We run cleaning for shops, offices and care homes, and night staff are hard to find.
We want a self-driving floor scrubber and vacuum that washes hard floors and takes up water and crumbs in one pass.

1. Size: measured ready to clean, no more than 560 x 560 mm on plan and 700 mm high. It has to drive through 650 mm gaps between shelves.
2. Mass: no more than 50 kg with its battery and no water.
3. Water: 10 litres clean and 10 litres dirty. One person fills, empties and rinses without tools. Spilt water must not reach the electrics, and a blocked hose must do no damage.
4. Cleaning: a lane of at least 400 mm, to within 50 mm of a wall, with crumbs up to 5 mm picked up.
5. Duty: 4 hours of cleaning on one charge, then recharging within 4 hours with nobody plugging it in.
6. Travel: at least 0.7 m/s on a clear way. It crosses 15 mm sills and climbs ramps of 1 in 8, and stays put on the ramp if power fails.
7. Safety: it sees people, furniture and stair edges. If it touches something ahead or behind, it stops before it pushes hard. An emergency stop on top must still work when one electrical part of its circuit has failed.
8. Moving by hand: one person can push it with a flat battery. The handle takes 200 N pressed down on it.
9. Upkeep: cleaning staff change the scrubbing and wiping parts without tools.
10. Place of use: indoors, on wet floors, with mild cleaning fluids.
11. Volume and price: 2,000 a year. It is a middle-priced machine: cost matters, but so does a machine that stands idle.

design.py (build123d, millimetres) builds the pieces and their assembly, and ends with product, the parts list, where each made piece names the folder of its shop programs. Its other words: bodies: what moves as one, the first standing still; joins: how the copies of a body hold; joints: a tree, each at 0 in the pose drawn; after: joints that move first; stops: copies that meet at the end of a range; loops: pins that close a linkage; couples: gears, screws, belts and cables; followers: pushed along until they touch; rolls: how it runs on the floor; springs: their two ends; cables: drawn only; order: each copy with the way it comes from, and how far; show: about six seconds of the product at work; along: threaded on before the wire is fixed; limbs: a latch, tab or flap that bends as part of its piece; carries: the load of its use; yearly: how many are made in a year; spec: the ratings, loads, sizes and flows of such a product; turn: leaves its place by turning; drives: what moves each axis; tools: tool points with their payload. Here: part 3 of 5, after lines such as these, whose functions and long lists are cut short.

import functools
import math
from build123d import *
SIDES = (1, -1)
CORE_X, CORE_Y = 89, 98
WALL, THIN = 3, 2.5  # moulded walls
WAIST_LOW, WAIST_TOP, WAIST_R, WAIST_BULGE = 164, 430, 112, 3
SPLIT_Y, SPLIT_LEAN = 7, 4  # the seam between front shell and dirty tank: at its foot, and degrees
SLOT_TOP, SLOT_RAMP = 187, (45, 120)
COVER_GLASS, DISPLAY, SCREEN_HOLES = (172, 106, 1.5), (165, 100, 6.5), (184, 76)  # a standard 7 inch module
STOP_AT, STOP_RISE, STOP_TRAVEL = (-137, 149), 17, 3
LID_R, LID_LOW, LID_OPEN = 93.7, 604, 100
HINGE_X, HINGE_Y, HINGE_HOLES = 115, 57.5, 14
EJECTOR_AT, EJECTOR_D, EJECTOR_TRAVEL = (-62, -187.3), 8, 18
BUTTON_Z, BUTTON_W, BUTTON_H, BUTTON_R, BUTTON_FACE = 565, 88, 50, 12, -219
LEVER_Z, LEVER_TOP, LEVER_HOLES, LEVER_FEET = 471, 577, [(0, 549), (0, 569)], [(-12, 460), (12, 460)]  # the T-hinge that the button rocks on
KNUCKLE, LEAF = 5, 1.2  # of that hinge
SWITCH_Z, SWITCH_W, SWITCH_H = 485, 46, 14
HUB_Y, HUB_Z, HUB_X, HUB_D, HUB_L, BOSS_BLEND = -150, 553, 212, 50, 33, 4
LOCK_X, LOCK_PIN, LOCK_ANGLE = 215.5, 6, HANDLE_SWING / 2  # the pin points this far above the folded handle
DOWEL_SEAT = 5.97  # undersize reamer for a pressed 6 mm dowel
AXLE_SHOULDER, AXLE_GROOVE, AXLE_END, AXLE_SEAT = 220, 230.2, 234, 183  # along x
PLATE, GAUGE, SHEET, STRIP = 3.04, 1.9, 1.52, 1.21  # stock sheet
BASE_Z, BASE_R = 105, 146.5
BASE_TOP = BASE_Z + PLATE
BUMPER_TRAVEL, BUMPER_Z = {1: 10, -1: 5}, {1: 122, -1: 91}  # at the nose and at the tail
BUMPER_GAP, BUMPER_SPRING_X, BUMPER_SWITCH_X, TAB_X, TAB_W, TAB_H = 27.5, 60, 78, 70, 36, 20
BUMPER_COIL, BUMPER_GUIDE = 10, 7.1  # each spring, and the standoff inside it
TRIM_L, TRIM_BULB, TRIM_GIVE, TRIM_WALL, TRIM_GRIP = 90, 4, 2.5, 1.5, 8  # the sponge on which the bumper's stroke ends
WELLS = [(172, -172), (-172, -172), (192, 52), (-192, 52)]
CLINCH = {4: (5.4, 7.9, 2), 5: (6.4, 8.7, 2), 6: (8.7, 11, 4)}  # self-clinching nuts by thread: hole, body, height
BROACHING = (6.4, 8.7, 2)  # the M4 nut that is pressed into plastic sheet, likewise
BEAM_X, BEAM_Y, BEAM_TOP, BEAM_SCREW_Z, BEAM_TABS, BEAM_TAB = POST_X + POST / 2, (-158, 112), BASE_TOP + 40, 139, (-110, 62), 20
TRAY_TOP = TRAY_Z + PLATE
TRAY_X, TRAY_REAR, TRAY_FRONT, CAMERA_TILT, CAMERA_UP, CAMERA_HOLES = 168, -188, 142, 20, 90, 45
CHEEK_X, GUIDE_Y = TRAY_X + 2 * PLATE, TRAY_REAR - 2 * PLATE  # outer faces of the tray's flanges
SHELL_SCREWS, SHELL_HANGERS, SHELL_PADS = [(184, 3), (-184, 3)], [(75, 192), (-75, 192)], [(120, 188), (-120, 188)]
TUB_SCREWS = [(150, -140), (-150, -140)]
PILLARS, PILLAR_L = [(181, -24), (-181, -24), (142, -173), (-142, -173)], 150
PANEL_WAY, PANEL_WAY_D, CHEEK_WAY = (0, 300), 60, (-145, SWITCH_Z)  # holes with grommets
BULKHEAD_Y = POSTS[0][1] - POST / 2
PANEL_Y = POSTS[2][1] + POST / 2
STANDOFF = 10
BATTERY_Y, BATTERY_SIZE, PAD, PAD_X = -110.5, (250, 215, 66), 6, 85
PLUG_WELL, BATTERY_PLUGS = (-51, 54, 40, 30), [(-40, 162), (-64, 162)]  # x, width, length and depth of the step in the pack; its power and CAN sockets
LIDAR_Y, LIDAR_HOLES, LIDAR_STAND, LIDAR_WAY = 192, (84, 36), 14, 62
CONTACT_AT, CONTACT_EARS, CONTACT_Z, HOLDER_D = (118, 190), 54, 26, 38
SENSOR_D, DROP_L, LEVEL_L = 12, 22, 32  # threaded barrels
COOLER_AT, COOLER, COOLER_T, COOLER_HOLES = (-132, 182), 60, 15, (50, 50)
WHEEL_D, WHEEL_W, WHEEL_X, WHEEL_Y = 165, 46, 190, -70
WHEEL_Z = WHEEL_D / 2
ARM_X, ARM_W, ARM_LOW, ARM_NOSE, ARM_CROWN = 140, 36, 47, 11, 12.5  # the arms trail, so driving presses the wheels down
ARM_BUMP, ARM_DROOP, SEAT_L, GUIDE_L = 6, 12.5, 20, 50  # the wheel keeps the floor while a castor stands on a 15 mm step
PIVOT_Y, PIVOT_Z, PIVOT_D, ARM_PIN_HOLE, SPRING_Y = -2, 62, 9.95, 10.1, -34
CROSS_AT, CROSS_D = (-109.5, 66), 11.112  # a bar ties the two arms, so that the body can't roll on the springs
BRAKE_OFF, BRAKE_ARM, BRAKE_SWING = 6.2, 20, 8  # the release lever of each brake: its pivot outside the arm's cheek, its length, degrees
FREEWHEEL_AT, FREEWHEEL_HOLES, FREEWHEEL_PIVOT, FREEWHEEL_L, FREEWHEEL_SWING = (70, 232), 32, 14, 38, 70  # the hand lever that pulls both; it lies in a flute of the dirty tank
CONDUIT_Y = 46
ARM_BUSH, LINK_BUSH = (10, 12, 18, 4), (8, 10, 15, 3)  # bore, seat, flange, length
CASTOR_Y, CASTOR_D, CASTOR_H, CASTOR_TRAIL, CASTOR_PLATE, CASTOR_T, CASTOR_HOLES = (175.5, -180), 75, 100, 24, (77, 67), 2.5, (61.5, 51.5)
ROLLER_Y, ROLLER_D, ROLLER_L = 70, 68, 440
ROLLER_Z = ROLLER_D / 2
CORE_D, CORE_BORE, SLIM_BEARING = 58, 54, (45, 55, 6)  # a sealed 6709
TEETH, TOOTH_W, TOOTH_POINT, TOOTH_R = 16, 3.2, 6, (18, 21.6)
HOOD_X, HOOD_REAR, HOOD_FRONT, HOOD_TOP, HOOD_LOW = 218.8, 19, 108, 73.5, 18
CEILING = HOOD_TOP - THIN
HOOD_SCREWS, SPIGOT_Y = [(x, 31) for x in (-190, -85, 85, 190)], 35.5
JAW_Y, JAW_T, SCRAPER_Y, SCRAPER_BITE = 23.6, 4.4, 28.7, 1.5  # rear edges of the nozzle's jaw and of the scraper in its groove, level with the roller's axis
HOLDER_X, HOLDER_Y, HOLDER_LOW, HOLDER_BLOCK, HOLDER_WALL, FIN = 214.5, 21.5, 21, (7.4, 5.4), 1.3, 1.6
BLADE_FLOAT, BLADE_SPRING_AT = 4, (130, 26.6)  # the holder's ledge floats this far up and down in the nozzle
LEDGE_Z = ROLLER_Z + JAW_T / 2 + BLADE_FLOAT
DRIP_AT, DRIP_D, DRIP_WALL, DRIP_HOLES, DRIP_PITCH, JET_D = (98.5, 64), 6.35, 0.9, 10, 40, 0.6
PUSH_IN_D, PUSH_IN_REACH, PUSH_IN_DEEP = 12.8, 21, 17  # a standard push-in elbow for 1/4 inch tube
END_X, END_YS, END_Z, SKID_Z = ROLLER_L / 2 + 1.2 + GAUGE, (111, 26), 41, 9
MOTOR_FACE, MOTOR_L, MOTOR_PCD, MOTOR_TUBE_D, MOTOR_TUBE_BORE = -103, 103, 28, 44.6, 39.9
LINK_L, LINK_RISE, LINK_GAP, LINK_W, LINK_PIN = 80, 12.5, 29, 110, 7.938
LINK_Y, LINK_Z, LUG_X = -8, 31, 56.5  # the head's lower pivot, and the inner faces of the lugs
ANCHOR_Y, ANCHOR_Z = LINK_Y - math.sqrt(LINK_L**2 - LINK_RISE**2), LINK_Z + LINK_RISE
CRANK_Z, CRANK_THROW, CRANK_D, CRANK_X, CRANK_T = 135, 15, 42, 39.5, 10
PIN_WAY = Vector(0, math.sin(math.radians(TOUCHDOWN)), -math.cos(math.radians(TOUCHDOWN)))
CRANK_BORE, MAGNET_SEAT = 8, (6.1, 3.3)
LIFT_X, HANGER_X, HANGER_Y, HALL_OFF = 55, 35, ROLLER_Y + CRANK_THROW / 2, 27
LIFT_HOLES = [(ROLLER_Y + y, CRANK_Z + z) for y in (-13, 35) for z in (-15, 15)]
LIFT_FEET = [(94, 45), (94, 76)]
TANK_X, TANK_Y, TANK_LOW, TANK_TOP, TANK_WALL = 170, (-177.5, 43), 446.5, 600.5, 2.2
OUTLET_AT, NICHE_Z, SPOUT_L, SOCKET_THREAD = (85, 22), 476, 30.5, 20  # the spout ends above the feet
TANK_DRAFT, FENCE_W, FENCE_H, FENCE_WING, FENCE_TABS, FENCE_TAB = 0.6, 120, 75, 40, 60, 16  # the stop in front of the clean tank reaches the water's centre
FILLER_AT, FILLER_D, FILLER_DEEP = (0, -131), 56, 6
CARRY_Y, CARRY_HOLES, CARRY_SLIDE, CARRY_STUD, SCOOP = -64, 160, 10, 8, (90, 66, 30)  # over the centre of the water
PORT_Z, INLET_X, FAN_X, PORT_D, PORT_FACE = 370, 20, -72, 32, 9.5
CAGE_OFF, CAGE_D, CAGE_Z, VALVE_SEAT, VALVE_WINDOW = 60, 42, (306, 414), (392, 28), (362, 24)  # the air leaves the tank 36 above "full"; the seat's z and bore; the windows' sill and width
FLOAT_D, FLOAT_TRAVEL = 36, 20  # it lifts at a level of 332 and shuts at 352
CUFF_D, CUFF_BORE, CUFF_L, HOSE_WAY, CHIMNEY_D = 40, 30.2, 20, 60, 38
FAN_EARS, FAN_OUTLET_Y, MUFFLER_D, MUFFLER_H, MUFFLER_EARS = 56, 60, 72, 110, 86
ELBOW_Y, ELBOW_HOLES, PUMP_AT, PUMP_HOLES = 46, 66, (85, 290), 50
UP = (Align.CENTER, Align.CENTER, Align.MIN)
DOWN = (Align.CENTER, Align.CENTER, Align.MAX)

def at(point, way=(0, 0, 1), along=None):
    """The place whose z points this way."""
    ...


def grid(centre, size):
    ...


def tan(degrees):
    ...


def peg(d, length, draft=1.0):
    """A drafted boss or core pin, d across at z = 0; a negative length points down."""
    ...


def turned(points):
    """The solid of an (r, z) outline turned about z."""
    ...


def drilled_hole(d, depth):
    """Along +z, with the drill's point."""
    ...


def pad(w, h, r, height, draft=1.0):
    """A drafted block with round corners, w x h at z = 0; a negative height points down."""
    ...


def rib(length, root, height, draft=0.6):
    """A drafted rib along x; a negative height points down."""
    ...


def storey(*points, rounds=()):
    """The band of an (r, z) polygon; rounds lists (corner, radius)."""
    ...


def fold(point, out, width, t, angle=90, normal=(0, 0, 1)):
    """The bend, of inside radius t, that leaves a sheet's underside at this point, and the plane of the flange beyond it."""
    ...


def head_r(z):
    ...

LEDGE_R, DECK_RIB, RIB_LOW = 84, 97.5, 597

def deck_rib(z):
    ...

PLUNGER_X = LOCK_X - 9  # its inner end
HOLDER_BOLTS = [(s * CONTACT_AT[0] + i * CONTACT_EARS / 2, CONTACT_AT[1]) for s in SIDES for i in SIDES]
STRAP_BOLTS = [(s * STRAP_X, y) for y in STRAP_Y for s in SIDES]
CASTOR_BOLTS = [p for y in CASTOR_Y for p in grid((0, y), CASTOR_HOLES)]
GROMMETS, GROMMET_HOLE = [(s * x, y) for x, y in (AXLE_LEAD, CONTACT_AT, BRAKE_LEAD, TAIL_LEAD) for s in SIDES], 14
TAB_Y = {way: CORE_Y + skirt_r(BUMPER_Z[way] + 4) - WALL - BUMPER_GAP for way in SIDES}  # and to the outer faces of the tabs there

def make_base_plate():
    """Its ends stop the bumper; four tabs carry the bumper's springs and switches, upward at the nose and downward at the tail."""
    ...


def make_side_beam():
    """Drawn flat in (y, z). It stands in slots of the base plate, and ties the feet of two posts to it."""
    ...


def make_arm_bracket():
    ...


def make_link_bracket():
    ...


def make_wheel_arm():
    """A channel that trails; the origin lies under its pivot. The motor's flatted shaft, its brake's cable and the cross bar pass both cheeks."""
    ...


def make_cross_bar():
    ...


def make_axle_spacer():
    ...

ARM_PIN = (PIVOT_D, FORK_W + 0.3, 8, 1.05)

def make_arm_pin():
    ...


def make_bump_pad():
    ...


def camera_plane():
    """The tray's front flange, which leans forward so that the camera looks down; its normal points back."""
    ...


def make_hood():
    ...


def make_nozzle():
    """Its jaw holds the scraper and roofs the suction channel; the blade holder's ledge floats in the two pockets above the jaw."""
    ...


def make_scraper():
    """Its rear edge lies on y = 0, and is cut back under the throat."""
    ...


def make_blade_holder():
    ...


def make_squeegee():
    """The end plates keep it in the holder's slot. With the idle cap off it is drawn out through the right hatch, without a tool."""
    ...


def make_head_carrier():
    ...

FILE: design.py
def end_plate():
    """The plate that closes one end of the hood, in (y, z) about the roller's axis. Its lower edge is a skid, which lifts the head over what passes under the skirt."""
    front, rear = END_YS[0] + 8 - ROLLER_Y, END_YS[1] - 8 - ROLLER_Y
    top, low, sole = END_Z + 8 - ROLLER_Z, HOOD_LOW + 0.5 - ROLLER_Z, SKID_Z - ROLLER_Z
    with BuildSketch() as plate:
        Circle(ROLLER_D / 2 - 1)
        split(bisect_by=Plane.ZX)
        Polygon((rear, top), (rear, low), (-32, low), (-13, sole), (13, sole), (front, low), (front, top), align=None)
        fillet([v for v in plate.vertices() if abs(v.Y) > 1], 5)
        with Locations(*[(y - ROLLER_Y, END_Z - ROLLER_Z) for y in END_YS]):
            Circle(2.25, mode=Mode.SUBTRACT)
    return plate.sketch


JOURNAL_Z, JOURNAL_D = END_X - ROLLER_L / 2, SLIM_BEARING[0] - 0.03  # from the tube's flange; the roller's bearing slips on by hand


def make_motor_tube(turned_to_size=True):
    """Along z, into the roller. The gear motor is bedded in sealant on its closed end, and gives it its heat; the roller's bearing sits on its root."""
    seat, end, stock = MOTOR_FACE + END_X, JOURNAL_Z + SLIM_BEARING[2] + 1, 0 if turned_to_size else 0.4
    r, body = JOURNAL_D / 2 + stock, MOTOR_TUBE_D / 2
    with BuildPart() as tube:
        extrude(end_plate(), amount=-WALL)
        add(turned([(0, 0), (body + 1.6, 0), (body + 1.5, JOURNAL_Z), (r + stock / 4, JOURNAL_Z), (r, end), (body, end + 1.5),
                    (body - (seat - end) * tan(0.55), seat + WALL - 1), (body - 2, seat + WALL), (0, seat + WALL)]))
        with Locations((0, 0, -WALL)):
            add(peg(MOTOR_TUBE_BORE, seat + WALL, 0.83), mode=Mode.SUBTRACT)
        with BuildSketch(Plane.XY.offset(seat)):
            Circle(10.05)
            with PolarLocations(MOTOR_PCD / 2, 4, 45):
                Circle(1.7)
        extrude(amount=WALL, mode=Mode.SUBTRACT)
    return tube.part


BEARING_SEAT, SEAT_D, BEARING_W = 2, 27.92, 8  # from the idle cap's inner face; tight on a 6001 bearing


def make_idle_cap(bored=True):
    """Along z, outward."""
    shoulder = BEARING_SEAT + BEARING_W
    with BuildPart() as cap:
        extrude(end_plate(), amount=WALL)
        add(peg(34, shoulder + 4))
        add(turned([(0, 0), (14.6, 0), (13.8, 1), (13.6, shoulder), (12, shoulder), (11.8, shoulder + 1.5), (9.6, shoulder + 1.5), (9.5, shoulder + 4), (0, shoulder + 4)]), mode=Mode.SUBTRACT)
        if bored:
            Cylinder(SEAT_D / 2, shoulder, align=UP, mode=Mode.SUBTRACT)
    return cap.part


CORE_SEAT = SLIM_BEARING[1] + 0.05  # the bearing is glued in


def make_roller_core():
    with BuildPart() as core:
        Cylinder(CORE_D / 2, ROLLER_L)
        Hole(CORE_BORE / 2)
        with Locations((0, 0, -ROLLER_L / 2)):
            Cylinder(CORE_SEAT / 2, SLIM_BEARING[2], align=UP, mode=Mode.SUBTRACT)
    return core.part


CUP_L, CUP_HUB, CUP_SEAT, CUP_BORE, CUP_FLAT = 15, 15.2, 7, 8.04, 3.02  # the cup is screwed onto the motor's flatted 8 mm shaft, against the flat's end
CUP_NOSE, TOOTH_L, DOG_L = 31, 8, 18


def tooth(inner, outer):
    """It stands on z = 0 between these radii, and ends in a point."""
    half = TOOTH_W / 2
    with BuildPart() as pointed:
        for z, w in ((0, half), (TOOTH_L, half - 0.1), (TOOTH_L + TOOTH_POINT, 0.15)):
            with BuildSketch(Plane.XY.offset(z)):
                Polygon((inner + z * tan(0.6), -w), (outer, -w), (outer, w), (inner + z * tan(0.6), w), align=None)
        loft(ruled=True)
    return pointed.part


def cup_outline(inset=0.0):
    """The cup without its teeth, or the room so far inside it."""
    r = TOOTH_R[0] - inset
    return turned([(0, 0), (r, 0), (r - 0.2, TOOTH_L + TOOTH_POINT - inset / 4), (8.5 - inset / 2, CUP_NOSE - inset), (0, CUP_NOSE - inset)])


def make_drive_cup(broached=True):
    """Its cone finds the roller's bearing and then the dog, whose pointed teeth turn its own into mesh."""
    tip = TOOTH_R[1] - 0.4
    with BuildPart() as cup:
        with PolarLocations(0, TEETH):
            add(tooth(TOOTH_R[0] - 1, tip + 1))
        add(turned([(0, 0), (tip, 0), (tip - 0.1, TOOTH_L), (TOOTH_R[0], TOOTH_L + TOOTH_POINT), (0, TOOTH_L + TOOTH_POINT)]), mode=Mode.INTERSECT)
        add(cup_outline())
        add(cup_outline(THIN) - turned([(0, 0), (7.2, 0), (7.5, CUP_NOSE), (0, CUP_NOSE)]), mode=Mode.SUBTRACT)
        with Locations((0, 0, CUP_HUB)):
            add(peg(9.6, CUP_NOSE, -0.6), mode=Mode.SUBTRACT)
        with Locations((-0.5, 0, 0)):
            add(peg(6.4, CUP_L + 1, -0.6), mode=Mode.SUBTRACT)
        if broached:
            with BuildSketch():
                Circle(CUP_BORE / 2)
                with Locations((CUP_FLAT + 4, 0)):
                    Rectangle(8, 8, mode=Mode.SUBTRACT)
            extrude(amount=CUP_L + 1, mode=Mode.SUBTRACT)
    return cup.part


def make_core_dog():
    """A ring that is glued into the core; its teeth point along z, toward the cup."""
    r = CORE_BORE / 2 - 0.03
    with BuildPart() as dog:
        add(turned([(r - 2.6, 0), (r, 0), (r - 0.2, DOG_L), (r - 2, DOG_L)]))
        with PolarLocations(0, TEETH, 180 / TEETH):
            add(tooth(TOOTH_R[0] + 0.3, r - 1.5))
    return dog.part


def make_idle_plug():
    """It stays screwed to the bearing in the idle cap when the roller is drawn off it."""
    shoulder = END_X + BEARING_SEAT - ROLLER_L / 2
    end = shoulder + BEARING_W - 0.2
    with BuildPart() as plug:
        r = CORE_BORE / 2 - 0.1
        add(turned([(0, 0), (r, 0), (r - 0.1, CUP_L - 5), (r - 2, CUP_L), (r - 3, CUP_L), (r - 3.2, WALL), (0, WALL)]))
        Cylinder(CORE_D / 2, 1.5, align=DOWN)
        add(turned([(0, 0), (7.6, 0), (7.5, -shoulder), (5.99, -shoulder), (5.99, 0.4 - end), (5.6, -end), (0, -end)]))
        add(turned([(0, 4), (4.6, 4), (4.4, -2), (0, -2)]), mode=Mode.SUBTRACT)
        with Locations((0, 0, -end)):
            add(peg(3.4, end, -0.6), mode=Mode.SUBTRACT)
    return plug.part


HALL_AT, HALL_T, HALL_HOLES, HALL_STAND = [(ROLLER_Y + s * HALL_OFF, CRANK_Z) for s in SIDES], 5, 12, 6
HALL_STUDS = [(y, z + s * HALL_HOLES / 2) for y, z in HALL_AT for s in SIDES]


def make_lift_bracket():
    t, rear, front = GAUGE, ROLLER_Y - 33, ROLLER_Y + 43
    with BuildPart() as bracket:
        with BuildSketch(Plane.XY.offset(BASE_TOP)):
            edge = LIFT_FEET[0][0] + 6
            Polygon((LIFT_X + t, rear), (edge, rear), (edge, LIFT_FEET[1][1] + 6), (edge - 8, LIFT_FEET[1][1] + 12), (edge - 8, front), (LIFT_X + t, front), align=None)
            with Locations(*LIFT_FEET):
                Circle(2.25, mode=Mode.SUBTRACT)
        extrude(amount=t)
        add(fold((LIFT_X + t, (rear + front) / 2, BASE_TOP), (-1, 0, 0), front - rear, t)[0])
        with BuildSketch(Plane.YZ.offset(LIFT_X - t)):
            with Locations(((rear + front) / 2, BASE_TOP + 2 * t)):
                Rectangle(front - rear, CRANK_Z + 22 - BASE_TOP - 2 * t, align=(Align.CENTER, Align.MIN))
            for d, places in {14: [(ROLLER_Y, CRANK_Z)], 4.4: LIFT_HOLES, 4.2: HALL_STUDS}.items():
                with Locations(*places):
                    Circle(d / 2, mode=Mode.SUBTRACT)
        extrude(amount=t)
    return bracket.part


def make_crank():
    """Along z; the pin's hole lies toward +x, the set screw opposite it, and the magnet for the end switches toward +y."""
    with BuildPart() as crank:
        Cylinder(CRANK_D / 2, CRANK_T, align=UP)
        chamfer(crank.edges().filter_by(GeomType.CIRCLE), 0.5)
        Hole(CRANK_BORE / 2)
        chamfer(crank.edges().filter_by(GeomType.CIRCLE).filter_by(lambda e: e.radius < CRANK_BORE).sort_by(Axis.Z)[-1], 0.5)
        with Locations((CRANK_THROW, 0, 0)):
            Hole(DOWEL_SEAT / 2)
        with Locations(at((0, 0, CRANK_T / 2), (-1, 0, 0))):
            Cylinder(2, CRANK_D, align=UP, mode=Mode.SUBTRACT)
        with Locations(at((0, CRANK_D / 2, CRANK_T / 2), (0, -1, 0))):
            add(drilled_hole(*MAGNET_SEAT), mode=Mode.SUBTRACT)
    return crank.part


# ================================================================ Clean tank and muffler
def tank_plan(inset, z):
    with BuildSketch(Plane.XY.offset(z)) as plan:
        with Locations((0, sum(TANK_Y) / 2)):
            Rectangle(2 * (TANK_X - inset), TANK_Y[1] - TANK_Y[0] - 2 * inset)
        fillet(plan.vertices().group_by(Axis.Y)[0], 81 - inset)
        fillet(plan.vertices().group_by(Axis.Y)[-1], 25 - inset)
    return plan.sketch


def tank_body(inset=0.0):
    low = TANK_LOW + inset
    with BuildPart() as body:
        loft([tank_plan(inset + (TANK_TOP - low) * tan(TANK_DRAFT), low), tank_plan(inset, TANK_TOP)], ruled=True)
        fillet(body.faces().sort_by(Axis.Z)[0].edges(), 4 - inset)
        with Locations((OUTLET_AT[0], OUTLET_AT[1] + 12, TANK_LOW)):  # a niche guards the spout
            add(pad(47 + 2 * inset, 71 + 2 * inset, 15 + inset, NICHE_Z + inset - TANK_LOW, 2), mode=Mode.SUBTRACT)
    return body.part


def make_clean_tank():
    with BuildPart() as tank:
        add(tank_body())
        add(tank_body(TANK_WALL), mode=Mode.SUBTRACT)
        with Locations(*[(0, y, TANK_LOW) for y in (-140, -75, -10)]):  # feet
            add(rib(250, 1.8, TRAY_TOP - TANK_LOW))
        with Locations((*OUTLET_AT, NICHE_Z + TANK_WALL)):
            add(peg(14.4, -SPOUT_L, 0.6))
            add(peg(9.3, -SPOUT_L, 0.6), mode=Mode.SUBTRACT)
    return tank.part


CARRY_Z, CARRY_HIGH = TANK_TOP - 6, 4.3


def make_tank_top():
    top = TANK_TOP + TANK_WALL
    with BuildPart() as cover:
        extrude(tank_plan(0, TANK_TOP), amount=TANK_WALL)
        extrude(tank_plan(TANK_WALL + 0.2, TANK_TOP), amount=-3)  # lip that centres it for welding
        extrude(tank_plan(TANK_WALL + 2, TANK_TOP), amount=-3, mode=Mode.SUBTRACT)
        for grow, mode in ((TANK_WALL, Mode.ADD), (0, Mode.SUBTRACT)):
            with Locations((*FILLER_AT, top)):
                add(peg(FILLER_D + 20 + 2 * grow, -FILLER_DEEP - grow, 3), mode=mode)
            with Locations((0, CARRY_Y, top)):
                add(pad(CARRY_HOLES + 56 + 2 * grow, 32 + 2 * grow, 10 + grow, CARRY_Z - top - grow, 3), mode=mode)
                add(pad(SCOOP[0] + 2 * grow, SCOOP[1] + 2 * grow, 14 + grow, -SCOOP[2] - grow, 8), mode=mode)  # fingers reach under the strap and the cap's tab
        with Locations((*FILLER_AT, top)):
            Hole(FILLER_D / 2, 20)
        with Locations(*[(s * CARRY_HOLES / 2, CARRY_Y, CARRY_Z) for s in SIDES]):
            add(peg(8.6, -11))
            add(peg(CARRY_STUD, CARRY_HIGH))  # the strap slides on these studs, under its washers
            add(Pos(0, 0, CARRY_HIGH) * peg(3.5, -13, 0.6), mode=Mode.SUBTRACT)
    return cover.part


def make_filler_cap():
    """A hollow plug, whose thin skirt gives; it peels out by its tab."""
    r = FILLER_D / 2
    with BuildPart() as cap:
        add(turned([(0, 0), (r - 1.5, 0), (r - 1.4, -7), (r - 0.7, -7), (r + 0.4, -3.6), (r + 0.1, -2.6), (r + 0.1, 0), (r + 5, 0), (r + 5, 2), (0, 2)]))
        with BuildSketch():
            with Locations((0, r + 8)):
                RectangleRounded(24, 26, 6)
        extrude(amount=2)
        Hole(0.75)  # vent
    return cap.part

def make_muffler():
    with BuildPart() as muffler:
        with BuildSketch():
            SlotOverall(MUFFLER_EARS + 14, 24)
            with GridLocations(MUFFLER_EARS, 0, 2, 1):
                Circle(2, mode=Mode.SUBTRACT)
        extrude(amount=WALL)
        add(peg(MUFFLER_D, MUFFLER_H))
        fillet(muffler.faces().sort_by(Axis.Z)[-1].edges(), 4)
        add(peg(MUFFLER_D - 2 * THIN, MUFFLER_H - THIN), mode=Mode.SUBTRACT)
        Hole(PORT_D / 2 + 0.5, MUFFLER_H)
    return muffler.part


# ================================================================ Bought units
def sleeve(outer, inner, length):
    with BuildPart() as tube:
        Cylinder(outer / 2, length, align=UP)
        Cylinder(inner / 2, length, align=UP, mode=Mode.SUBTRACT)
    return tube.part


def rod(d, length):
    with BuildPart() as bar:
        Cylinder(d / 2, length, align=UP)
        chamfer(bar.edges().filter_by(GeomType.CIRCLE), 0.3)
    return bar.part


def revolved(points):
    with BuildPart() as piece:
        add(turned(points))
    return piece.part


@functools.cache
def button_screw(d, length):
    """ISO 7380."""
    head, high, key = {3: (5.7, 1.65, 2), 4: (7.6, 2.2, 2.5), 5: (9.5, 2.75, 3), 6: (10.5, 3.3, 4)}[d]
    with BuildPart() as screw:
        add(turned([(0, -length), (0.39 * d, -length), (d / 2, 0.12 * d - length), (d / 2, 0), (head / 2, 0), (head / 2, 0.15 * high), (0.42 * head, 0.55 * high), (0.25 * head, high), (0, high)]))
        with BuildSketch(Plane.XY.offset(high)):
            RegularPolygon(key / 2, 6, major_radius=False)
        extrude(amount=-0.6 * high, mode=Mode.SUBTRACT)
    return screw.part


@functools.cache
def tapping_screw(d, length):
    head, high = 1.9 * d, 0.8 * d
    with BuildPart() as screw:
        add(turned([(0, -length), (0.1 * d, -length), (d / 2, 0.8 * d - length), (d / 2, 0), (head / 2, 0), (head / 2, 0.55 * high), (0.33 * head, high), (0, high)]))
        with Locations((0, 0, high)):
            Box(d, 0.2 * d, high, mode=Mode.SUBTRACT)
            Box(0.2 * d, d, high, mode=Mode.SUBTRACT)
    return screw.part


def hexagon(across, bore, high):
    with BuildPart() as nut:
        with BuildSketch():
            RegularPolygon(across / 2, 6, major_radius=False)
            Circle(bore / 2, mode=Mode.SUBTRACT)
        extrude(amount=high)
    return nut.part


def lock_nut(across, bore, flats, high):
    with BuildPart() as nut:
        add(hexagon(across, bore, flats))
        add(turned([(bore / 2, flats), (0.47 * across, flats), (0.4 * across, high), (bore / 2, high)]))
    return nut.part


def clip(groove, outer, t):
    """A retaining clip, open toward +y."""
    with BuildPart() as ring:
        add(sleeve(outer, groove, t))
        Box(0.8 * groove if outer > 1.7 * groove else 2, outer, 3 * t, align=(Align.CENTER, Align.MIN, Align.CENTER), mode=Mode.SUBTRACT)
    return ring.part


def flanged_bush(bore, outer, flange, length):
    return revolved([(bore / 2, 1), (flange / 2, 1), (flange / 2, 0), (outer / 2, 0), (outer / 2, 1.5 - length), (outer / 2 - 0.4, 1 - length), (bore / 2, 1 - length)])


WHEEL_FACE = WHEEL_X - WHEEL_W / 2 - ARM_X - ARM_W / 2  # from the arm's cheek to the tyre
AXLE_STUB = ARM_W + 15


def make_hub_stator():
    """Along z, outward from the arm's outer cheek: flatted shaft, bearings' seats and wound stator."""
    z = WHEEL_FACE
    with BuildPart() as stator:
        add(turned([(0, -AXLE_STUB), (5.2, -AXLE_STUB), (6, 1 - AXLE_STUB), (6, 0), (10, 0), (10, z + 11), (58, z + 11), (58, z + 35), (10, z + 35), (10, z + 41), (0, z + 41)]))
        with Locations((0, 7, 0), (0, -7, 0)):
            Box(14, 4, AXLE_STUB, align=DOWN, mode=Mode.SUBTRACT)
        with Locations(at((0, 0, BRAKE_OFF), PX)):  # the release lever's pivot
            Cylinder(1.55, 22, mode=Mode.SUBTRACT)
    return stator.part


def make_brake_lever():
    """A fork on a cross pin, which is the x axis; the cable's nipple lies in the eye of its tail."""
    with BuildPart() as lever:
        with BuildSketch():
            Circle(15)
            with Locations((0, -BRAKE_ARM / 2)):
                SlotCenterToCenter(BRAKE_ARM, 9, rotation=90)
            Circle(10.6, mode=Mode.SUBTRACT)
            with Locations((0, 3.5)):
                Rectangle(40, 20, align=(Align.CENTER, Align.MIN), mode=Mode.SUBTRACT)
            with Locations((0, -BRAKE_ARM)):
                Circle(1, mode=Mode.SUBTRACT)
        extrude(amount=2, both=True)
        with Locations(at((0, 0, 0), PX)):
            Cylinder(1.5, 24)
    return lever.part


ADJUSTER_HEAD = 10


def make_cable_adjuster():
    """The conduit ends in its head; its shank points down."""
    with BuildPart() as adjuster:
        add(hexagon(10, 5.2, ADJUSTER_HEAD))
        add(turned([(1.2, -12), (2.4, -12), (3, -11.4), (3, 2), (1.2, 2)]))
    return adjuster.part


FREEWHEEL_CASE, FREEWHEEL_BAR = (18, 56, 40), (7.6, 6)


def make_freewheel_case():
    """Along z from the bulkhead; y is down, where the conduits leave. The lever swings in a V, against one side or the other."""
    lean, (wide, thick) = FREEWHEEL_SWING / 2, FREEWHEEL_BAR
    apex, way_out = FREEWHEEL_PIVOT + thick / 2 / math.sin(math.radians(lean)), (FREEWHEEL_CASE[1] / 2, CONDUIT_Y - BULKHEAD_Y)
    with BuildPart() as case:
        with BuildSketch():
            SlotOverall(FREEWHEEL_HOLES + 12, 14)
            with GridLocations(FREEWHEEL_HOLES, 0, 2, 1):
                Circle(2, mode=Mode.SUBTRACT)
        extrude(amount=6)
        Box(*FREEWHEEL_CASE, align=UP)
        with BuildSketch(Plane.YZ):
            Polygon((0, apex), (-apex * tan(lean), 0), (apex * tan(lean), 0), align=None)
            Polygon((0, FREEWHEEL_PIVOT), (way_out[0], way_out[1] - 4), (way_out[0], way_out[1] + 2), (0, FREEWHEEL_PIVOT + 7), align=None)
            with Locations((0, FREEWHEEL_PIVOT)):
                Circle(5.2)
                Circle(1.5, mode=Mode.SUBTRACT)
        extrude(amount=wide / 2 + 0.1, both=True, mode=Mode.SUBTRACT)
    return case.part


def make_freewheel_lever():
    """Its pivot is the x axis; it points along z and ends in a paddle."""
    with BuildPart() as lever:
        Box(*FREEWHEEL_BAR, FREEWHEEL_L, align=UP)
        with Locations((0, 0, FREEWHEEL_L)):
            Box(14, FREEWHEEL_BAR[1], 14, align=DOWN)
        fillet(lever.faces().sort_by(Axis.Z)[-1].edges(), 2)
        with Locations(at((0, 0, 0), PX)):
            Cylinder(5, FREEWHEEL_BAR[0])
            Hole(1.55)
    return lever.part


def make_hub_rotor():
    z, w = WHEEL_FACE, WHEEL_W
    return revolved([(10.05, z), (22, z), (26, z + 3), (68, z + 3), (68, z + w - 3), (26, z + w - 3), (22, z + w), (0, z + w), (0, z + 41.5), (10.05, z + 41.5),
                     (10.05, z + 35.2), (20, z + 35.2), (20, z + 39), (58.6, z + 39), (58.6, z + 7), (20, z + 7), (20, z + 10.8), (10.05, z + 10.8)])


def make_tyre():
    with BuildPart() as tyre:
        with Locations((0, 0, WHEEL_FACE)):
            Cylinder(WHEEL_D / 2, WHEEL_W, align=UP)
        fillet(tyre.edges().filter_by(GeomType.CIRCLE), 7)
        Hole(68)
    return tyre.part


CASTOR_AXLE = (0, -CASTOR_TRAIL, CASTOR_D / 2 - CASTOR_H)


def make_castor_plate():
    with BuildPart() as plate:
        with BuildSketch():
            RectangleRounded(*CASTOR_PLATE, 6)
            with GridLocations(*CASTOR_HOLES, 2, 2):
                Circle(4.1, mode=Mode.SUBTRACT)
        extrude(amount=-CASTOR_T)
        add(turned([(0, -2), (19, -2), (23, -7.5), (5, -7.5), (5, -16.2), (8, -16.2), (6, -18.5), (0, -18.5)]))  # upper race and king pin
    return plate.part


def make_castor_fork():
    with BuildPart() as fork:
        with BuildSketch(Plane.YZ):
            Polygon((23, -13), (-23, -13), (-CASTOR_TRAIL - 9, CASTOR_AXLE[2]), (-CASTOR_TRAIL - 5, CASTOR_AXLE[2] - 9), (-CASTOR_TRAIL + 6, CASTOR_AXLE[2] - 8), (23, -22), align=None)
        extrude(amount=18, both=True)
        with Locations((0, 0, -16)):
            Box(31, 100, 80, align=DOWN, mode=Mode.SUBTRACT)
        add(turned([(0, -7.6), (23, -7.6), (25, -13), (0, -13)]))
        Hole(5.1, 20)
        with Locations(at(CASTOR_AXLE, (1, 0, 0))):
            Cylinder(4, 44)
    return fork.part


def make_castor_wheel():
    r = CASTOR_D / 2
    half = [(4.05, 15.3), (10, 15.3), (11, 6), (r - 9, 6), (r - 8, 12.5), (r - 3, 12.5), (r, 8)]
    return revolved(half + [(r, -z) for r, z in half[::-1]])


def make_spring_guide():
    return revolved([(0, -GUIDE_L - 5.5), (6.5, -GUIDE_L - 5.5), (6.5, -GUIDE_L), (4, -GUIDE_L), (4, 0), (3, 0), (3, 11), (0, 11)])


def make_battery():
    w, length, h = BATTERY_SIZE
    with BuildPart() as pack:
        Box(w, length, h, align=UP)
        fillet(pack.edges().filter_by(Axis.Z), 8)
        x, wide, long, deep = PLUG_WELL
        with Locations((x, length / 2, h)):
            Box(wide, long, deep, align=(Align.CENTER, Align.MAX, Align.MAX), mode=Mode.SUBTRACT)
        for (x, z), wide in zip(BATTERY_PLUGS, (16, 10)):  # keyed sockets, which a hand reaches through the hatch
            with Locations((x, length / 2 - long, z - BASE_TOP - PAD)):
                Box(wide, 12, 9)
    return pack.part


def make_roller_motor():
    """The gearbox's face lies on z = 0; the motor runs down from it."""
    with BuildPart() as motor:
        add(turned([(0, -MOTOR_L), (16, -MOTOR_L), (17.9, 2 - MOTOR_L), (17.9, -33), (18, -33), (18, 0), (10, 0), (10, 2.5), (4.05, 2.5), (4.05, -8), (0, -8)]))
        with PolarLocations(MOTOR_PCD / 2, 4, 45):
            Hole(1.5, 7)
    return motor.part


def flatted_shaft(inside, out, flat):
    with BuildPart() as shaft:
        with Locations((0, 0, -inside)):
            add(rod(8, inside + out))
        with Locations((7, 0, out)):
            Box(8, 8, flat, align=DOWN, mode=Mode.SUBTRACT)
    return shaft.part


def make_roller_shaft():
    with BuildPart() as shaft:
        add(flatted_shaft(8, CUP_SEAT + CUP_L, CUP_L))
        with Locations((0, 0, CUP_SEAT + CUP_L)):
            Hole(1.5, 9)
    return shaft.part


def make_lift_motor():
    """The worm gearbox's face lies on z = 0, the motor toward -x."""
    with BuildPart() as motor:
        with BuildSketch():
            with Locations((-11, 0)):
                RectangleRounded(58, 40, 3)
        extrude(amount=-33)
        Cylinder(6.5, 1, align=UP)
        with Locations(at((-40, 0, -16.5), (-1, 0, 0))):
            Cylinder(15.75, 52, align=UP)
        Hole(4.05, 30)
        with Locations(*grid((-11, 0), (48, 30))):
            Hole(2, 6)
    return motor.part


def make_hall_switch():
    with BuildPart() as switch:
        Box(9, HALL_HOLES + 8, HALL_T, align=UP)
        with GridLocations(0, HALL_HOLES, 1, 2):
            Hole(1.6)
    return switch.part


def make_lidar():
    with BuildPart() as lidar:
        with BuildSketch():
            RectangleRounded(LIDAR_HOLES[0] + 12, LIDAR_HOLES[1] + 14, 5)
            with GridLocations(*LIDAR_HOLES, 2, 2):
                Circle(1.7, mode=Mode.SUBTRACT)
        extrude(amount=3)
        add(turned([(0, 0), (30, 0), (30, 42), (29, 43), (27, 64), (25, 66), (0, 66)]))
    return lidar.part


def make_camera():
    with BuildPart() as camera:
        with BuildSketch():
            SlotOverall(90, 25)
        extrude(amount=22)
        with Locations((-20, 0, 22), (22, 0, 22)):  # emitter and lens
            Hole(5, 1)
        with GridLocations(CAMERA_HOLES, 0, 2, 1):
            Hole(1.5, 6)
    return camera.part


def cased_unit(w, h, high, holes, fins):
    """A finned case on a mounting flange."""
    with BuildPart() as unit:
        with BuildSketch():
            RectangleRounded(w, holes[1] + 10, 3)
            with GridLocations(*holes, 2, 2):
                Circle(1.7, mode=Mode.SUBTRACT)
        extrude(amount=2)
        Box(w, h, high, align=UP)
        with Locations((0, 0, high)):
            with GridLocations(8, 0, fins, 1):
                Box(4.5, h, 6, align=DOWN, mode=Mode.SUBTRACT)
    return unit.part


def make_screen():
    """From the front of its mounting frame."""
    with BuildPart() as screen:
        with BuildSketch():
            Rectangle(*DISPLAY[:2])
            with GridLocations(0, SCREEN_HOLES[1], 1, 2):
                SlotCenterToCenter(SCREEN_HOLES[0], 9)
            with GridLocations(*SCREEN_HOLES, 2, 2):
                Circle(1.6, mode=Mode.SUBTRACT)
        extrude(amount=-1)
        Box(*DISPLAY, align=UP)
        with Locations((0, 0, DISPLAY[2])):
            Box(*COVER_GLASS, align=UP)
        Box(70, 50, 7, align=DOWN)  # its controller
    return screen.part


def barrel_sensor(length):
    """A flange on z = 0, and a threaded barrel below it."""
    return revolved([(0, -length), (SENSOR_D / 2, -length), (SENSOR_D / 2, 0), (8, 0), (8, 3), (0, 3)])


SWITCH_L, PLUNGER_L = 24, 28


def make_bumper_switch():
    """Its shoulder lies on z = 0; the plunger stands out along z."""
    return revolved([(0, -SWITCH_L), (6, -SWITCH_L), (6, 0), (4, 0), (4, 12), (2.05, 12), (2.05, -11), (0, -11)])


def make_edge_trim():
    """It grips the plate's edge, which lies on y = 0; its sponge stands out along y."""
    with BuildPart() as trim:
        with BuildSketch(Plane.YZ):
            with Locations((TRIM_BULB, 0)):
                Rectangle(TRIM_BULB + TRIM_GRIP, PLATE + 2 * TRIM_WALL, align=(Align.MAX, Align.CENTER))
            Rectangle(TRIM_GRIP, PLATE - 0.2, align=(Align.MAX, Align.CENTER), mode=Mode.SUBTRACT)
        extrude(amount=TRIM_L / 2, both=True)
    return trim.part


WASHER_T, NUT_T, LUG_T, LUG_REACH, LUG_RISE = 1.6, 5.2, 1, 10.5, 14  # on an M6 stud


def make_cable_lug():
    """Its barrel stands up beside the nuts, toward -y."""
    with BuildPart() as lug:
        with BuildSketch():
            with Locations((0, -LUG_REACH / 2 + 1.1)):
                SlotCenterToCenter(LUG_REACH - 2.2, 10, rotation=90)
            Circle(3.2, mode=Mode.SUBTRACT)
        extrude(amount=LUG_T)
        with Locations((0, -LUG_REACH, 0)):
            add(sleeve(5.5, 3.8, LUG_RISE))
    return lug.part


def make_ejector():
    r = EJECTOR_D / 2
    return revolved([(0, -40), (r - 0.4, -40), (r, -39), (r, -1), (r + 0.8, -1), (r + 0.8, 0), (2.3, 0), (2.3, -25), (0, -25)])


def make_cooling_fan():
    """It blows along z."""
    with BuildPart() as fan:
        with BuildSketch():
            RectangleRounded(COOLER, COOLER, 4)
            Circle(COOLER / 2 - 1.5, mode=Mode.SUBTRACT)
            with GridLocations(*COOLER_HOLES, 2, 2):
                Circle(2.15, mode=Mode.SUBTRACT)
        extrude(amount=COOLER_T)
        with Locations((0, 0, COOLER_T)):
            Cylinder(15.5, COOLER_T - 2, align=DOWN)
            with PolarLocations(22, 3):
                Box(15, 3, 3, align=DOWN)
    return fan.part


def lever_leaf(moving):
    """One half of the T-hinge under the lid's button. Its pin is the x axis; the short leaf hangs down, the strap stands up."""
    r = KNUCKLE / 2
    with BuildPart() as leaf:
        with BuildSketch(Plane.XZ.offset(r - LEAF if moving else -r)):
            if moving:
                Polygon((-9.8, 0), (9.8, 0), (6, LEVER_TOP - LEVER_Z), (-6, LEVER_TOP - LEVER_Z), align=None)
            else:
                Rectangle(40, 18, align=(Align.CENTER, Align.MAX))
                Rectangle(20, 2 * r + 1, mode=Mode.SUBTRACT)
            with Locations(*[(x, z - LEVER_Z) for x, z in (LEVER_HOLES if moving else LEVER_FEET)]):
                Circle(2.1, mode=Mode.SUBTRACT)
        extrude(amount=LEAF)
        with Locations(*[at((x, 0, 0), (1, 0, 0)) for x in ((0,) if moving else (-15, 15))]):
            Cylinder(r - 0.01, 19.6 if moving else 10)
        with Locations(at((0, 0, 0), (1, 0, 0))):
            Cylinder(1.27 if moving else 1.25, 40, mode=Mode.SUBTRACT if moving else Mode.ADD)
    return leaf.part


def make_stop_body():
    with BuildPart() as body:
        add(turned([(0, -28), (7.5, -28), (7.5, -11), (8, -11), (8, 0), (10.5, 0), (10.5, 2), (9.5, 3), (6.1, 3), (6.1, -2), (0, -2)]))
        with Locations((0, 0, -28)):
            with GridLocations(6, 6, 2, 2):
                Box(2.8, 0.5, 6, align=DOWN)
    return body.part


def make_stop_head():
    with BuildPart() as head:
        with Locations((0, 0, STOP_RISE)):
            Cylinder(14.5, STOP_RISE - 3 - STOP_TRAVEL, align=DOWN)
        fillet(head.faces().sort_by(Axis.Z)[-1].edges(), 4.5)
        with Locations((0, 0, 1.5)):
            Cylinder(6, 8, align=UP)
    return head.part


def make_main_switch():
    with BuildPart() as switch:
        with BuildSketch():
            SlotOverall(SWITCH_W, SWITCH_H)
        extrude(amount=1.5)
        with BuildSketch():
            SlotOverall(SWITCH_W - 2.1, SWITCH_H - 2.1)
        extrude(amount=-11)
        for z, grow in ((-3.7, 1), (-7, -0.4)):  # latches
            with BuildSketch(Plane.XY.offset(z)):
                Rectangle(12, SWITCH_H - 2 + grow)
        loft(ruled=True)
        with BuildSketch(Plane.XY.offset(1.5)):  # rocker
            with GridLocations(SWITCH_W / 2 - 4, 0, 2, 1):
                SlotOverall(SWITCH_W / 2 - 6, SWITCH_H - 5)
        extrude(amount=1.2)
    return switch.part


def make_led_strip():
    with BuildPart() as strip:
        add(storey(*[(deck_rib(z) + out, z) for z, out in ((RIB_LOW + 0.5, 0), (RIB_LOW + 0.5, 1.5), (RIB_LOW + 8.5, 1.5), (RIB_LOW + 8.5, 0))]))
    return strip.part


def hinge_leaf(way, seat):
    """One half of a friction hinge whose pin is the x axis; its knuckle lies this way along x, its leaf under the seat (y, z)."""
    y, z = seat[0] - HINGE_Y, seat[1] - LID_LOW
    with BuildPart() as leaf:
        with Locations(at((way * 0.1, 0, 0), (way, 0, 0))):
            Cylinder(4, 11, align=UP)
        with Locations((way * 5.6, 0, 0)):
            Box(11, 2, 2 - z, align=DOWN)
        with BuildSketch(Plane.XY.offset(z)):
            with Locations((way * 5.6, y / 2)):
                Rectangle(11, abs(y))
            with Locations((0, y)):
                RectangleRounded(HINGE_HOLES + 8.2, 9, 1)
                with GridLocations(HINGE_HOLES, 0, 2, 1):
                    Circle(1.6, mode=Mode.SUBTRACT)
        extrude(amount=-2)
        with Locations(at((0, 0, 0), (1, 0, 0))):
            Cylinder(2 if way > 0 else 2.02, 22.2, mode=Mode.ADD if way > 0 else Mode.SUBTRACT)
    return leaf.part


FAN_NECK, BUFFER_L, BUFFER_STUD = 6, 15, 10


def make_fan():
    """Along z from the bulkhead; y is down, where the outlet points."""
    with BuildPart() as fan:
        add(turned([(14, FAN_NECK), (22, FAN_NECK), (22, BUFFER_L), (48, BUFFER_L), (48, 62), (44, 66), (30, 66), (30, 72), (0, 72), (0, 20), (14, 20)]))
        with BuildSketch(Plane.XY.offset(BUFFER_L)):
            with PolarLocations(FAN_EARS, 3, 90):
                with Locations((-4, 0)):
                    SlotCenterToCenter(8, 13)
                Circle(2, mode=Mode.SUBTRACT)
        extrude(amount=BUFFER_STUD)
        with Locations(at((0, 40, FAN_OUTLET_Y - BULKHEAD_Y), (0, 1, 0))):
            add(sleeve(PORT_D, PORT_D - 4, PORT_Z - SLOT_TOP - MUFFLER_H - 32))
    return fan.part


def make_fan_buffer():
    return revolved([(2, 0), (7.5, 0), (7.5, BUFFER_L), (2, BUFFER_L), (2, BUFFER_L + BUFFER_STUD), (0, BUFFER_L + BUFFER_STUD), (0, 4), (2, 4)])


def make_elbow():
    """Along z from the bulkhead; y is down, where the hose goes on."""
    reach = ELBOW_Y - BULKHEAD_Y
    with BuildPart() as elbow:
        with BuildSketch():
            SlotOverall(ELBOW_HOLES + 12, 36)
            with GridLocations(ELBOW_HOLES, 0, 2, 1):
                Circle(2, mode=Mode.SUBTRACT)
        extrude(amount=6)
        for d, mode in ((PORT_D, Mode.ADD), (PORT_D - 5, Mode.SUBTRACT)):
            with BuildLine(Plane.YZ) as path:
                FilletPolyline((0, 0), (0, reach), (45, reach), radius=20)
            with BuildSketch():
                Circle(d / 2)
            sweep(path=path.wire(), mode=mode)
    return elbow.part


def make_pump():
    """Along z from the bulkhead; its barbs point up and down."""
    with BuildPart() as pump:
        with BuildSketch():
            SlotOverall(PUMP_HOLES + 12, 22)
            with GridLocations(PUMP_HOLES, 0, 2, 1):
                Circle(2, mode=Mode.SUBTRACT)
        extrude(amount=6)
        add(turned([(0, 0), (20, 0), (20, 26), (14, 28), (14, 66), (0, 66)]))
        with Locations(at((0, 0, 15), (0, 1, 0))):
            Cylinder(2.5, 62)
    return pump.part


def make_tank_socket():
    r = SOCKET_THREAD / 2
    return revolved([(1.5, -34), (2.5, -34), (2.5, -22), (r, -22), (r, 0), (13, 0), (13, 2.5), (r, 2.5), (r, 16), (15.5, 29), (15.5, 30.5), (14, 30.5), (7.05, 15.5), (7.05, 1), (1.5, 1)])


def make_tank_valve():
    """It hangs in the spout with its barb under the end; its pick-up tube bends over the niche and down to the tank's floor."""
    with BuildPart() as valve:
        add(turned([(1.5, 2), (6, 2), (6, 0), (4.65, 0), (4.33, -SPOUT_L), (4.7, -SPOUT_L), (4.1, -SPOUT_L - 1.2), (1.5, -SPOUT_L - 1.2)]))
        with BuildLine(Plane.XZ) as path:
            FilletPolyline((0, 2), (0, 16), (-34, 16), (-34, TANK_LOW + 1.5 - NICHE_Z), radius=12)
        with BuildSketch(Plane.XY.offset(2)):
            Circle(3)
            Circle(1.5, mode=Mode.SUBTRACT)
        sweep(path=path.wire())
    return valve.part


def make_hose_cuff():
    """Its bore is 5% under the spigot that it grips."""
    return revolved([(PORT_D / 2, 0), (CUFF_D / 2, 0), (CUFF_D / 2, CUFF_L), (CUFF_BORE / 2, CUFF_L), (CUFF_BORE / 2, 2)])


def make_motor_seal():
    with BuildPart() as seal:
        add(turned([(0, 0), (20.7, 0), (20.6, 4.5), (19.5, 6), (0, 6)]))
        Hole(2)
        with Locations((5, 0)):
            Hole(1)
    return seal.part


def make_float_valve():
    """From the mouth of the tank's air port. The air enters two windows high in the cage, which face away from the inlet, rises through the float's seat, and comes down a duct to the spigot."""
    (low, top), seat, sill = [z - PORT_Z for z in CAGE_Z], VALVE_SEAT[0] - PORT_Z, VALVE_WINDOW[0] - PORT_Z
    wall, spigot, front = 2, 25, (Align.CENTER, Align.MAX, Align.MAX)
    duct = CAGE_OFF - CAGE_D / 2 + wall - spigot
    with BuildPart() as valve:
        with Locations(at((0, 0, 0), NY)):
            Cylinder(PORT_D / 2, spigot, align=UP)
        for inset, mode in ((0, Mode.ADD), (wall, Mode.SUBTRACT)):
            with Locations((0, -spigot - inset, top - inset)):
                Box(48 - 2 * inset, duct - 2 * inset, top + PORT_D / 2 + wall - 2 * inset, align=front, mode=mode)
                Box(CAGE_D - 2 * inset, CAGE_OFF - spigot - inset, top - seat - 2 * inset, align=front, mode=mode)
            with Locations((0, -CAGE_OFF, top - inset)):
                Cylinder(CAGE_D / 2 - inset, top - low - 2 * inset, align=DOWN, mode=mode)
        with Locations(at((0, 0, 0), NY)):
            Cylinder(PORT_D / 2 - 3, spigot + wall, align=UP, mode=Mode.SUBTRACT)
        with Locations((0, -CAGE_OFF, seat)):
            add(sleeve(CAGE_D - wall, VALVE_SEAT[1], wall))
        with Locations(*[Location((0, -CAGE_OFF, sill), (0, 0, turn)) for turn in (180, 270)]):
            Box(CAGE_D, VALVE_WINDOW[1], seat - sill, align=(Align.MIN, Align.CENTER, Align.MIN), mode=Mode.SUBTRACT)
        with Locations((0, -CAGE_OFF, low)):  # the water comes and goes through its foot
            Box(CAGE_D + 2, 8, 10, align=UP, mode=Mode.SUBTRACT)
    return valve.part


def make_float():
    """It stands on the cage's floor; its dome shuts the seat."""
    r, seat_r = FLOAT_D / 2, VALVE_SEAT[1] / 2
    shoulder = VALVE_SEAT[0] - FLOAT_TRAVEL - math.sqrt(r**2 - seat_r**2) - CAGE_Z[0] - 2
    with BuildPart() as body:
        with BuildSketch(Plane.XZ):
            with BuildLine():
                dome = RadiusArc((0, shoulder + r), (r, shoulder), r)
                Polyline(dome @ 1, (r, 0), (0, 0), dome @ 0)
            make_face()
        revolve()
    return body.part


def make_drip_elbow():
    """From its corner: the drip bar enters along x, the water tube along z."""
    r, reach, stop_at = PUSH_IN_D / 2, PUSH_IN_REACH, PUSH_IN_REACH - PUSH_IN_DEEP
    legs = {DRIP_D - 0.1: at((0, 0, 0), PX), 6: Location()}
    with BuildPart() as elbow:
        with Locations(*legs.values()):
            add(turned([(0, -3), (3.5, -3), (r, 6.5), (r, reach - 2.5), (4.4, reach - 2.5), (4.4, reach - 1), (5.5, reach - 1), (5.5, reach), (0, reach)]))
        for d, leg in legs.items():
            add(leg * turned([(0, -1.5), (2.1, -1.5), (2.1, stop_at), (d / 2, stop_at), (d / 2, reach), (0, reach)]), mode=Mode.SUBTRACT)
    return elbow.part


def make_carry_strap():
    """Its slots let it rise into a loop 35 high."""
    with BuildPart() as strap:
        with BuildSketch():
            SlotOverall(CARRY_HOLES + 2 * CARRY_SLIDE + 26, 22)
            with GridLocations(CARRY_HOLES + CARRY_SLIDE, 0, 2, 1):
                SlotCenterToCenter(CARRY_SLIDE, CARRY_STUD + 0.4, mode=Mode.SUBTRACT)
        extrude(amount=4)
    return strap.part


def make_pillar():
    with BuildPart() as pillar:
        add(hexagon(7, 4, PILLAR_L))
        with Locations((0, 0, 10)):
            Cylinder(2, PILLAR_L - 4.5, align=UP)
    return pillar.part


# ================================================================ Places
PX, NX, PY, NY, PZ, NZ = (1, 0, 0), (-1, 0, 0), (0, 1, 0), (0, -1, 0), (0, 0, 1), (0, 0, -1)
ARM_SPRING, RELEASE_SPRING = (18, 2.8, BASE_Z - ARM_LOW - PLATE), (10, 0.9, PLUNGER_X - AXLE_SEAT)  # outside, wire, fitted
BUTTON_SPRING, BUMPER_SPRING = (10.5, 0.8, GUIDE_Y - BUTTON_FACE - THIN), (BUMPER_COIL, 0.9, BUMPER_GAP)
DOG_X, SEAL_X = MOTOR_FACE + WALL + 1 + TOOTH_L + TOOTH_POINT, MOTOR_FACE - MOTOR_L - 11
BOARD_Y = PANEL_Y + STANDOFF
LOCK_WAY, MAGNET_WAY = Vector(PY).rotate(Axis.X, LOCK_ANGLE), PIN_WAY.rotate(Axis.X, 90)
LINK_PINS = [(y, z + k * LINK_GAP) for k in (0, 1) for y, z in ((ANCHOR_Y, ANCHOR_Z), (LINK_Y, LINK_Z))]
SPRING_WAY = (Vector(0, *LINK_PINS[3]) - Vector(0, *LINK_PINS[0])).normalized()  # the head's spring is hooked across the links' parallelogram
HEAD_HOOKS = (Vector(0, *LINK_PINS[0]) + SPRING_WAY * LINK_PIN / 2, Vector(0, *LINK_PINS[3]) - SPRING_WAY * LINK_PIN / 2)
HEAD_SPRING, BLADE_SPRING = (13, 1.4, (HEAD_HOOKS[1] - HEAD_HOOKS[0]).length), (8, 0.8, CEILING - LEDGE_Z - FIN)
BRAKE_X, BRAKE_Z = ARM_X + ARM_W / 2 + BRAKE_OFF, WHEEL_Z - BRAKE_ARM
FREEWHEEL_AXIS = (FREEWHEEL_AT[0], BULKHEAD_Y + FREEWHEEL_PIVOT, FREEWHEEL_AT[1])
LUG_Z = CONTACT_Z + WALL + WASHER_T + NUT_T
FLOAT_AT = (FAN_X, PORT_FACE - CAGE_OFF, CAGE_Z[0] + 2)
CAMERA_AT = camera_plane().from_local_coords((0, CAMERA_UP, 0))
CAMERA_BACK = camera_plane().z_dir
SWITCH_Y = -CORE_Y - head_r(SWITCH_Z + SWITCH_H / 2)


def on_roller(x, way=1):
    return at((x, ROLLER_Y, ROLLER_Z), (way, 0, 0), PY)


def on_wheel(side, x=ARM_X + ARM_W / 2, way=1):
    return at((side * x, WHEEL_Y, WHEEL_Z), (side * way, 0, 0), PY)


def on_crank(x):
    return at((x, ROLLER_Y, CRANK_Z), PX, PIN_WAY)


def on_lock(side, x):
    return at((side * x, HUB_Y, HUB_Z), (side, 0, 0), LOCK_WAY)


def on_bulkhead(x, z, y=BULKHEAD_Y):
    return at((x, y, z), PY, PX)


def behind_bulkhead(x, z):
    return at((x, BULKHEAD_Y - SHEET, z), NY, PX)


def on_panel(x, z, y=BOARD_Y):
    return at((x, y, z), PY, NX)


def on_tab(way, x, out=-PLATE):
    """So far outside the face of a bumper's tab, looking at the skirt."""
    return at((x, way * (TAB_Y[way] + out), BUMPER_Z[way]), (0, way, 0), PX)


def on_end(x, way):
    """The two screws of an end plate."""
    return [at((x, y, END_Z), (way, 0, 0)) for y in END_YS]


def on_contacts(z):
    return [Location((s * CONTACT_AT[0], CONTACT_AT[1], z)) for s in SIDES]


def on_flat(x, t, y=0, z=0):
    """A piece that is drawn flat in (y, z), centred on this x."""
    return at((x - t / 2, y, z), PX, PY)


def level_seat(x, z):
    """A level sensor's face stands 1 mm from the dirty tank's front wall, and senses the water through it."""
    return at((x, SPLIT_Y - (z - 8 - WAIST_LOW) * tan(SPLIT_LEAN) + 4, z), NY, PX)


def spring(outer, wire, length):
    return sleeve(outer, outer - 2 * wire, length)


def grommet(hole=GROMMET_HOLE, t=PLATE):
    r = hole / 2
    return revolved([(r - 2.5, -2), (r - 0.5, -2), (r + 0.8, -0.4), (r + 0.8, 0), (r, 0), (r, t), (r + 2, t), (r + 2, t + 2), (r - 2.5, t + 2)])


def clinch_nut(d):
    shank, body, high = CLINCH[d]
    return revolved([(d / 2, -0.9), (shank / 2, -0.9), (shank / 2, 0), (body / 2, 0), (body / 2, high), (d / 2, high)])


def make_bracket_nut():
    shank, body, high = BROACHING
    return revolved([(2, -1.5), (shank / 2, -1.5), (shank / 2, 0), (body / 2, 0), (body / 2, high), (2, high)])


if __name__ == "__main__":
    assembly = Compound(children=[
        Location((0, 0, BASE_Z)) * make_base_plate(),  # Base plate-1
        *[Location((s * ARM_X, PIVOT_Y, BASE_Z)) * make_arm_bracket() for s in SIDES],  # Arm bracket
        Location((0, ANCHOR_Y, BASE_Z)) * make_link_bracket(),  # Link bracket-1
        *[on_flat(s * (BEAM_X + PLATE / 2), PLATE) * make_side_beam() for s in SIDES],  # Side beam
        *[Location((x, y, BASE_TOP)) * clinch_nut(6) for x, y in CASTOR_BOLTS],  # Castor nut
        *[at((x, y, BASE_Z), NZ) * clinch_nut(5) for x, y in WELLS + STRAP_BOLTS],  # Plate nut
        *[at((x, y, z), way) * clinch_nut(4) for places, z, way in ((LIFT_FEET, BASE_Z, NZ), (HOLDER_BOLTS, BASE_TOP, PZ), (TUB_SCREWS + SHELL_HANGERS, TRAY_TOP, PZ)) for x, y in places],  # Clinch nut
        *[Location((x, y, BASE_Z)) * sleeve(4.2, 3, LIDAR_STAND) for x, y in grid((0, LIDAR_Y), LIDAR_HOLES)],  # Lidar standoff
        *[place * grommet() for place in (*[Location((x, y, BASE_Z)) for x, y in GROMMETS], at((CHEEK_X - PLATE, *CHEEK_WAY), PX))],  # Grommet
        *[Location((x, y, CASTOR_H)) * sleeve(12, 6.4, BASE_Z - CASTOR_H) for x, y in CASTOR_BOLTS],  # Castor spacer
        *[Location((0, y, CASTOR_H)) * make_castor_plate() for y in CASTOR_Y],  # Castor plate
        *[Location((0, y, CASTOR_H)) * make_castor_fork() for y in CASTOR_Y],  # Castor fork
        *[Pos(0, y, CASTOR_H) * at(CASTOR_AXLE, PX) * make_castor_wheel() for y in CASTOR_Y],  # Castor wheel
        *[at((x, y, CASTOR_H - CASTOR_T), NZ) * sleeve(12, 6.4, 1.6) for x, y in CASTOR_BOLTS],  # Castor washer
        *[at((x, y, CASTOR_H - CASTOR_T - 1.6), NZ) * button_screw(6, 16) for x, y in CASTOR_BOLTS],  # Castor screw
        *[Location((s * ARM_X, PIVOT_Y, ARM_LOW)) * make_wheel_arm() for s in SIDES],  # Wheel arm
        at((0, *CROSS_AT), PX) * make_cross_bar(),  # Cross bar-1
        *[at((s * ARM_X + i * ARM_W / 2, PIVOT_Y, PIVOT_Z), (i, 0, 0)) * flanged_bush(*ARM_BUSH) for s in SIDES for i in SIDES],  # Arm bush

        *[at((s * ARM_X, PIVOT_Y, PIVOT_Z), PX) * make_arm_pin() for s in SIDES],  # Arm pin
        *[at((s * ARM_X + i * ARM_PIN[1] / 2, PIVOT_Y, PIVOT_Z), (i, 0, 0), (0, i, 0)) * clip(8, 16, 1) for s in SIDES for i in SIDES],  # Arm clip
        *[Location((s * ARM_X, SPRING_Y, ARM_LOW + PLATE)) * spring(*ARM_SPRING) for s in SIDES],  # Arm spring
        *[at((s * ARM_X, SPRING_Y, BASE_TOP), NZ) * sleeve(CLINCH[6][0], 6, SEAT_L) for s in SIDES],  # Spring seat
        *[Location((s * ARM_X, SPRING_Y, BASE_TOP - SEAT_L)) * make_spring_guide() for s in SIDES],  # Spring guide
        *[Location((s * ARM_X, WHEEL_Y + 2, BASE_Z - 3)) * make_bump_pad() for s in SIDES],  # Bump pad
        *[on_wheel(s) * make_hub_stator() for s in SIDES],  # Hub motor stator
        *[on_wheel(s) * make_hub_rotor() for s in SIDES],  # Hub motor rotor
        *[on_wheel(s) * make_tyre() for s in SIDES],  # Tyre
        *[at((s * BRAKE_X, WHEEL_Y, WHEEL_Z), PX, PY) * make_brake_lever() for s in SIDES],  # Brake lever
        *[at((s * (ARM_X - ARM_W / 2), WHEEL_Y, BRAKE_Z), (-s, 0, 0), PY) * make_cable_adjuster() for s in SIDES],  # Cable adjuster
        *[at((s * (ARM_X - ARM_W / 2 + PLATE), WHEEL_Y, BRAKE_Z), (s, 0, 0), PY) * hexagon(10, 6, NUT_T) for s in SIDES],  # Adjuster nut
        *[on_wheel(s, ARM_X - ARM_W / 2 + PLATE) * make_axle_spacer() for s in SIDES],  # Axle spacer
        *[on_wheel(s, ARM_X - ARM_W / 2, -1) * lock_nut(18, 12, 10.8, 14.4) for s in SIDES],  # Wheel nut
        Location() * make_head_carrier(),  # Head carrier-1
        *[place * clinch_nut(4) for s in SIDES for place in on_end(s * (END_X - GAUGE), -s)],  # End nut
        Location() * make_hood(),  # Hood-1
        Location() * make_nozzle(),  # Nozzle-1
        Location() * make_blade_holder(),  # Blade holder-1
        *[Location((s * BLADE_SPRING_AT[0], BLADE_SPRING_AT[1], LEDGE_Z + FIN)) * spring(*BLADE_SPRING) for s in SIDES],  # Blade spring
        Location() * make_squeegee(),  # Squeegee-1
        *[place * make_hose_cuff() for place in (Location((0, SPIGOT_Y, HOOD_TOP + 4)), at((INLET_X, ELBOW_Y, PORT_Z - 45 + CUFF_L), NZ))],  # Hose cuff
        Location((0, SCRAPER_Y, ROLLER_Z - STRIP / 2)) * make_scraper(),  # Scraper-1
        *[Location((x, y, HOOD_TOP + GAUGE)) * tapping_screw(3.5, 9.5) for x, y in HOOD_SCREWS],  # Hood screw
        on_roller(-END_X) * make_motor_tube(),  # Motor tube-1
        on_roller(MOTOR_FACE) * make_roller_motor(),  # Roller motor-1
        on_roller(MOTOR_FACE) * make_roller_shaft(),  # Roller motor shaft-1
        *[on_roller(MOTOR_FACE + WALL) * Rot(0, 0, 45 + 90 * k) * Pos(MOTOR_PCD / 2, 0) * button_screw(3, 8) for k in range(4)],  # Motor screw
        *[place * button_screw(4, 8) for place in on_end(-END_X - WALL, -1)],  # End screw
        on_roller(MOTOR_FACE + CUP_SEAT) * make_drive_cup(),  # Drive cup-1
        on_roller(MOTOR_FACE + CUP_SEAT + CUP_HUB) * sleeve(9, 3.2, 0.8),  # Cup washer-1
        on_roller(MOTOR_FACE + CUP_SEAT + CUP_HUB + 0.8) * button_screw(3, 8),  # Cup screw-1
        on_roller(SEAL_X) * make_motor_seal(),  # Motor seal-1
        on_roller(-ROLLER_L / 2) * sleeve(SLIM_BEARING[1], 50.1, SLIM_BEARING[2]),  # Slim outer ring-1
        on_roller(-ROLLER_L / 2) * sleeve(49.9, *SLIM_BEARING[::2]),  # Slim inner ring-1
        on_roller(DOG_X, -1) * make_core_dog(),  # Core dog-1
        on_roller(0) * make_roller_core(),  # Roller core-1
        on_roller(-ROLLER_L / 2) * sleeve(ROLLER_D, CORE_D, ROLLER_L),  # Roller pile-1
        on_roller(ROLLER_L / 2, -1) * make_idle_plug(),  # Idle plug-1
        on_roller(END_X) * make_idle_cap(),  # Idle cap-1
        on_roller(END_X + BEARING_SEAT) * sleeve(28, 17.3, 8),  # Bearing outer ring-1
        on_roller(END_X + BEARING_SEAT) * sleeve(17.1, 12, 8),  # Bearing inner ring-1
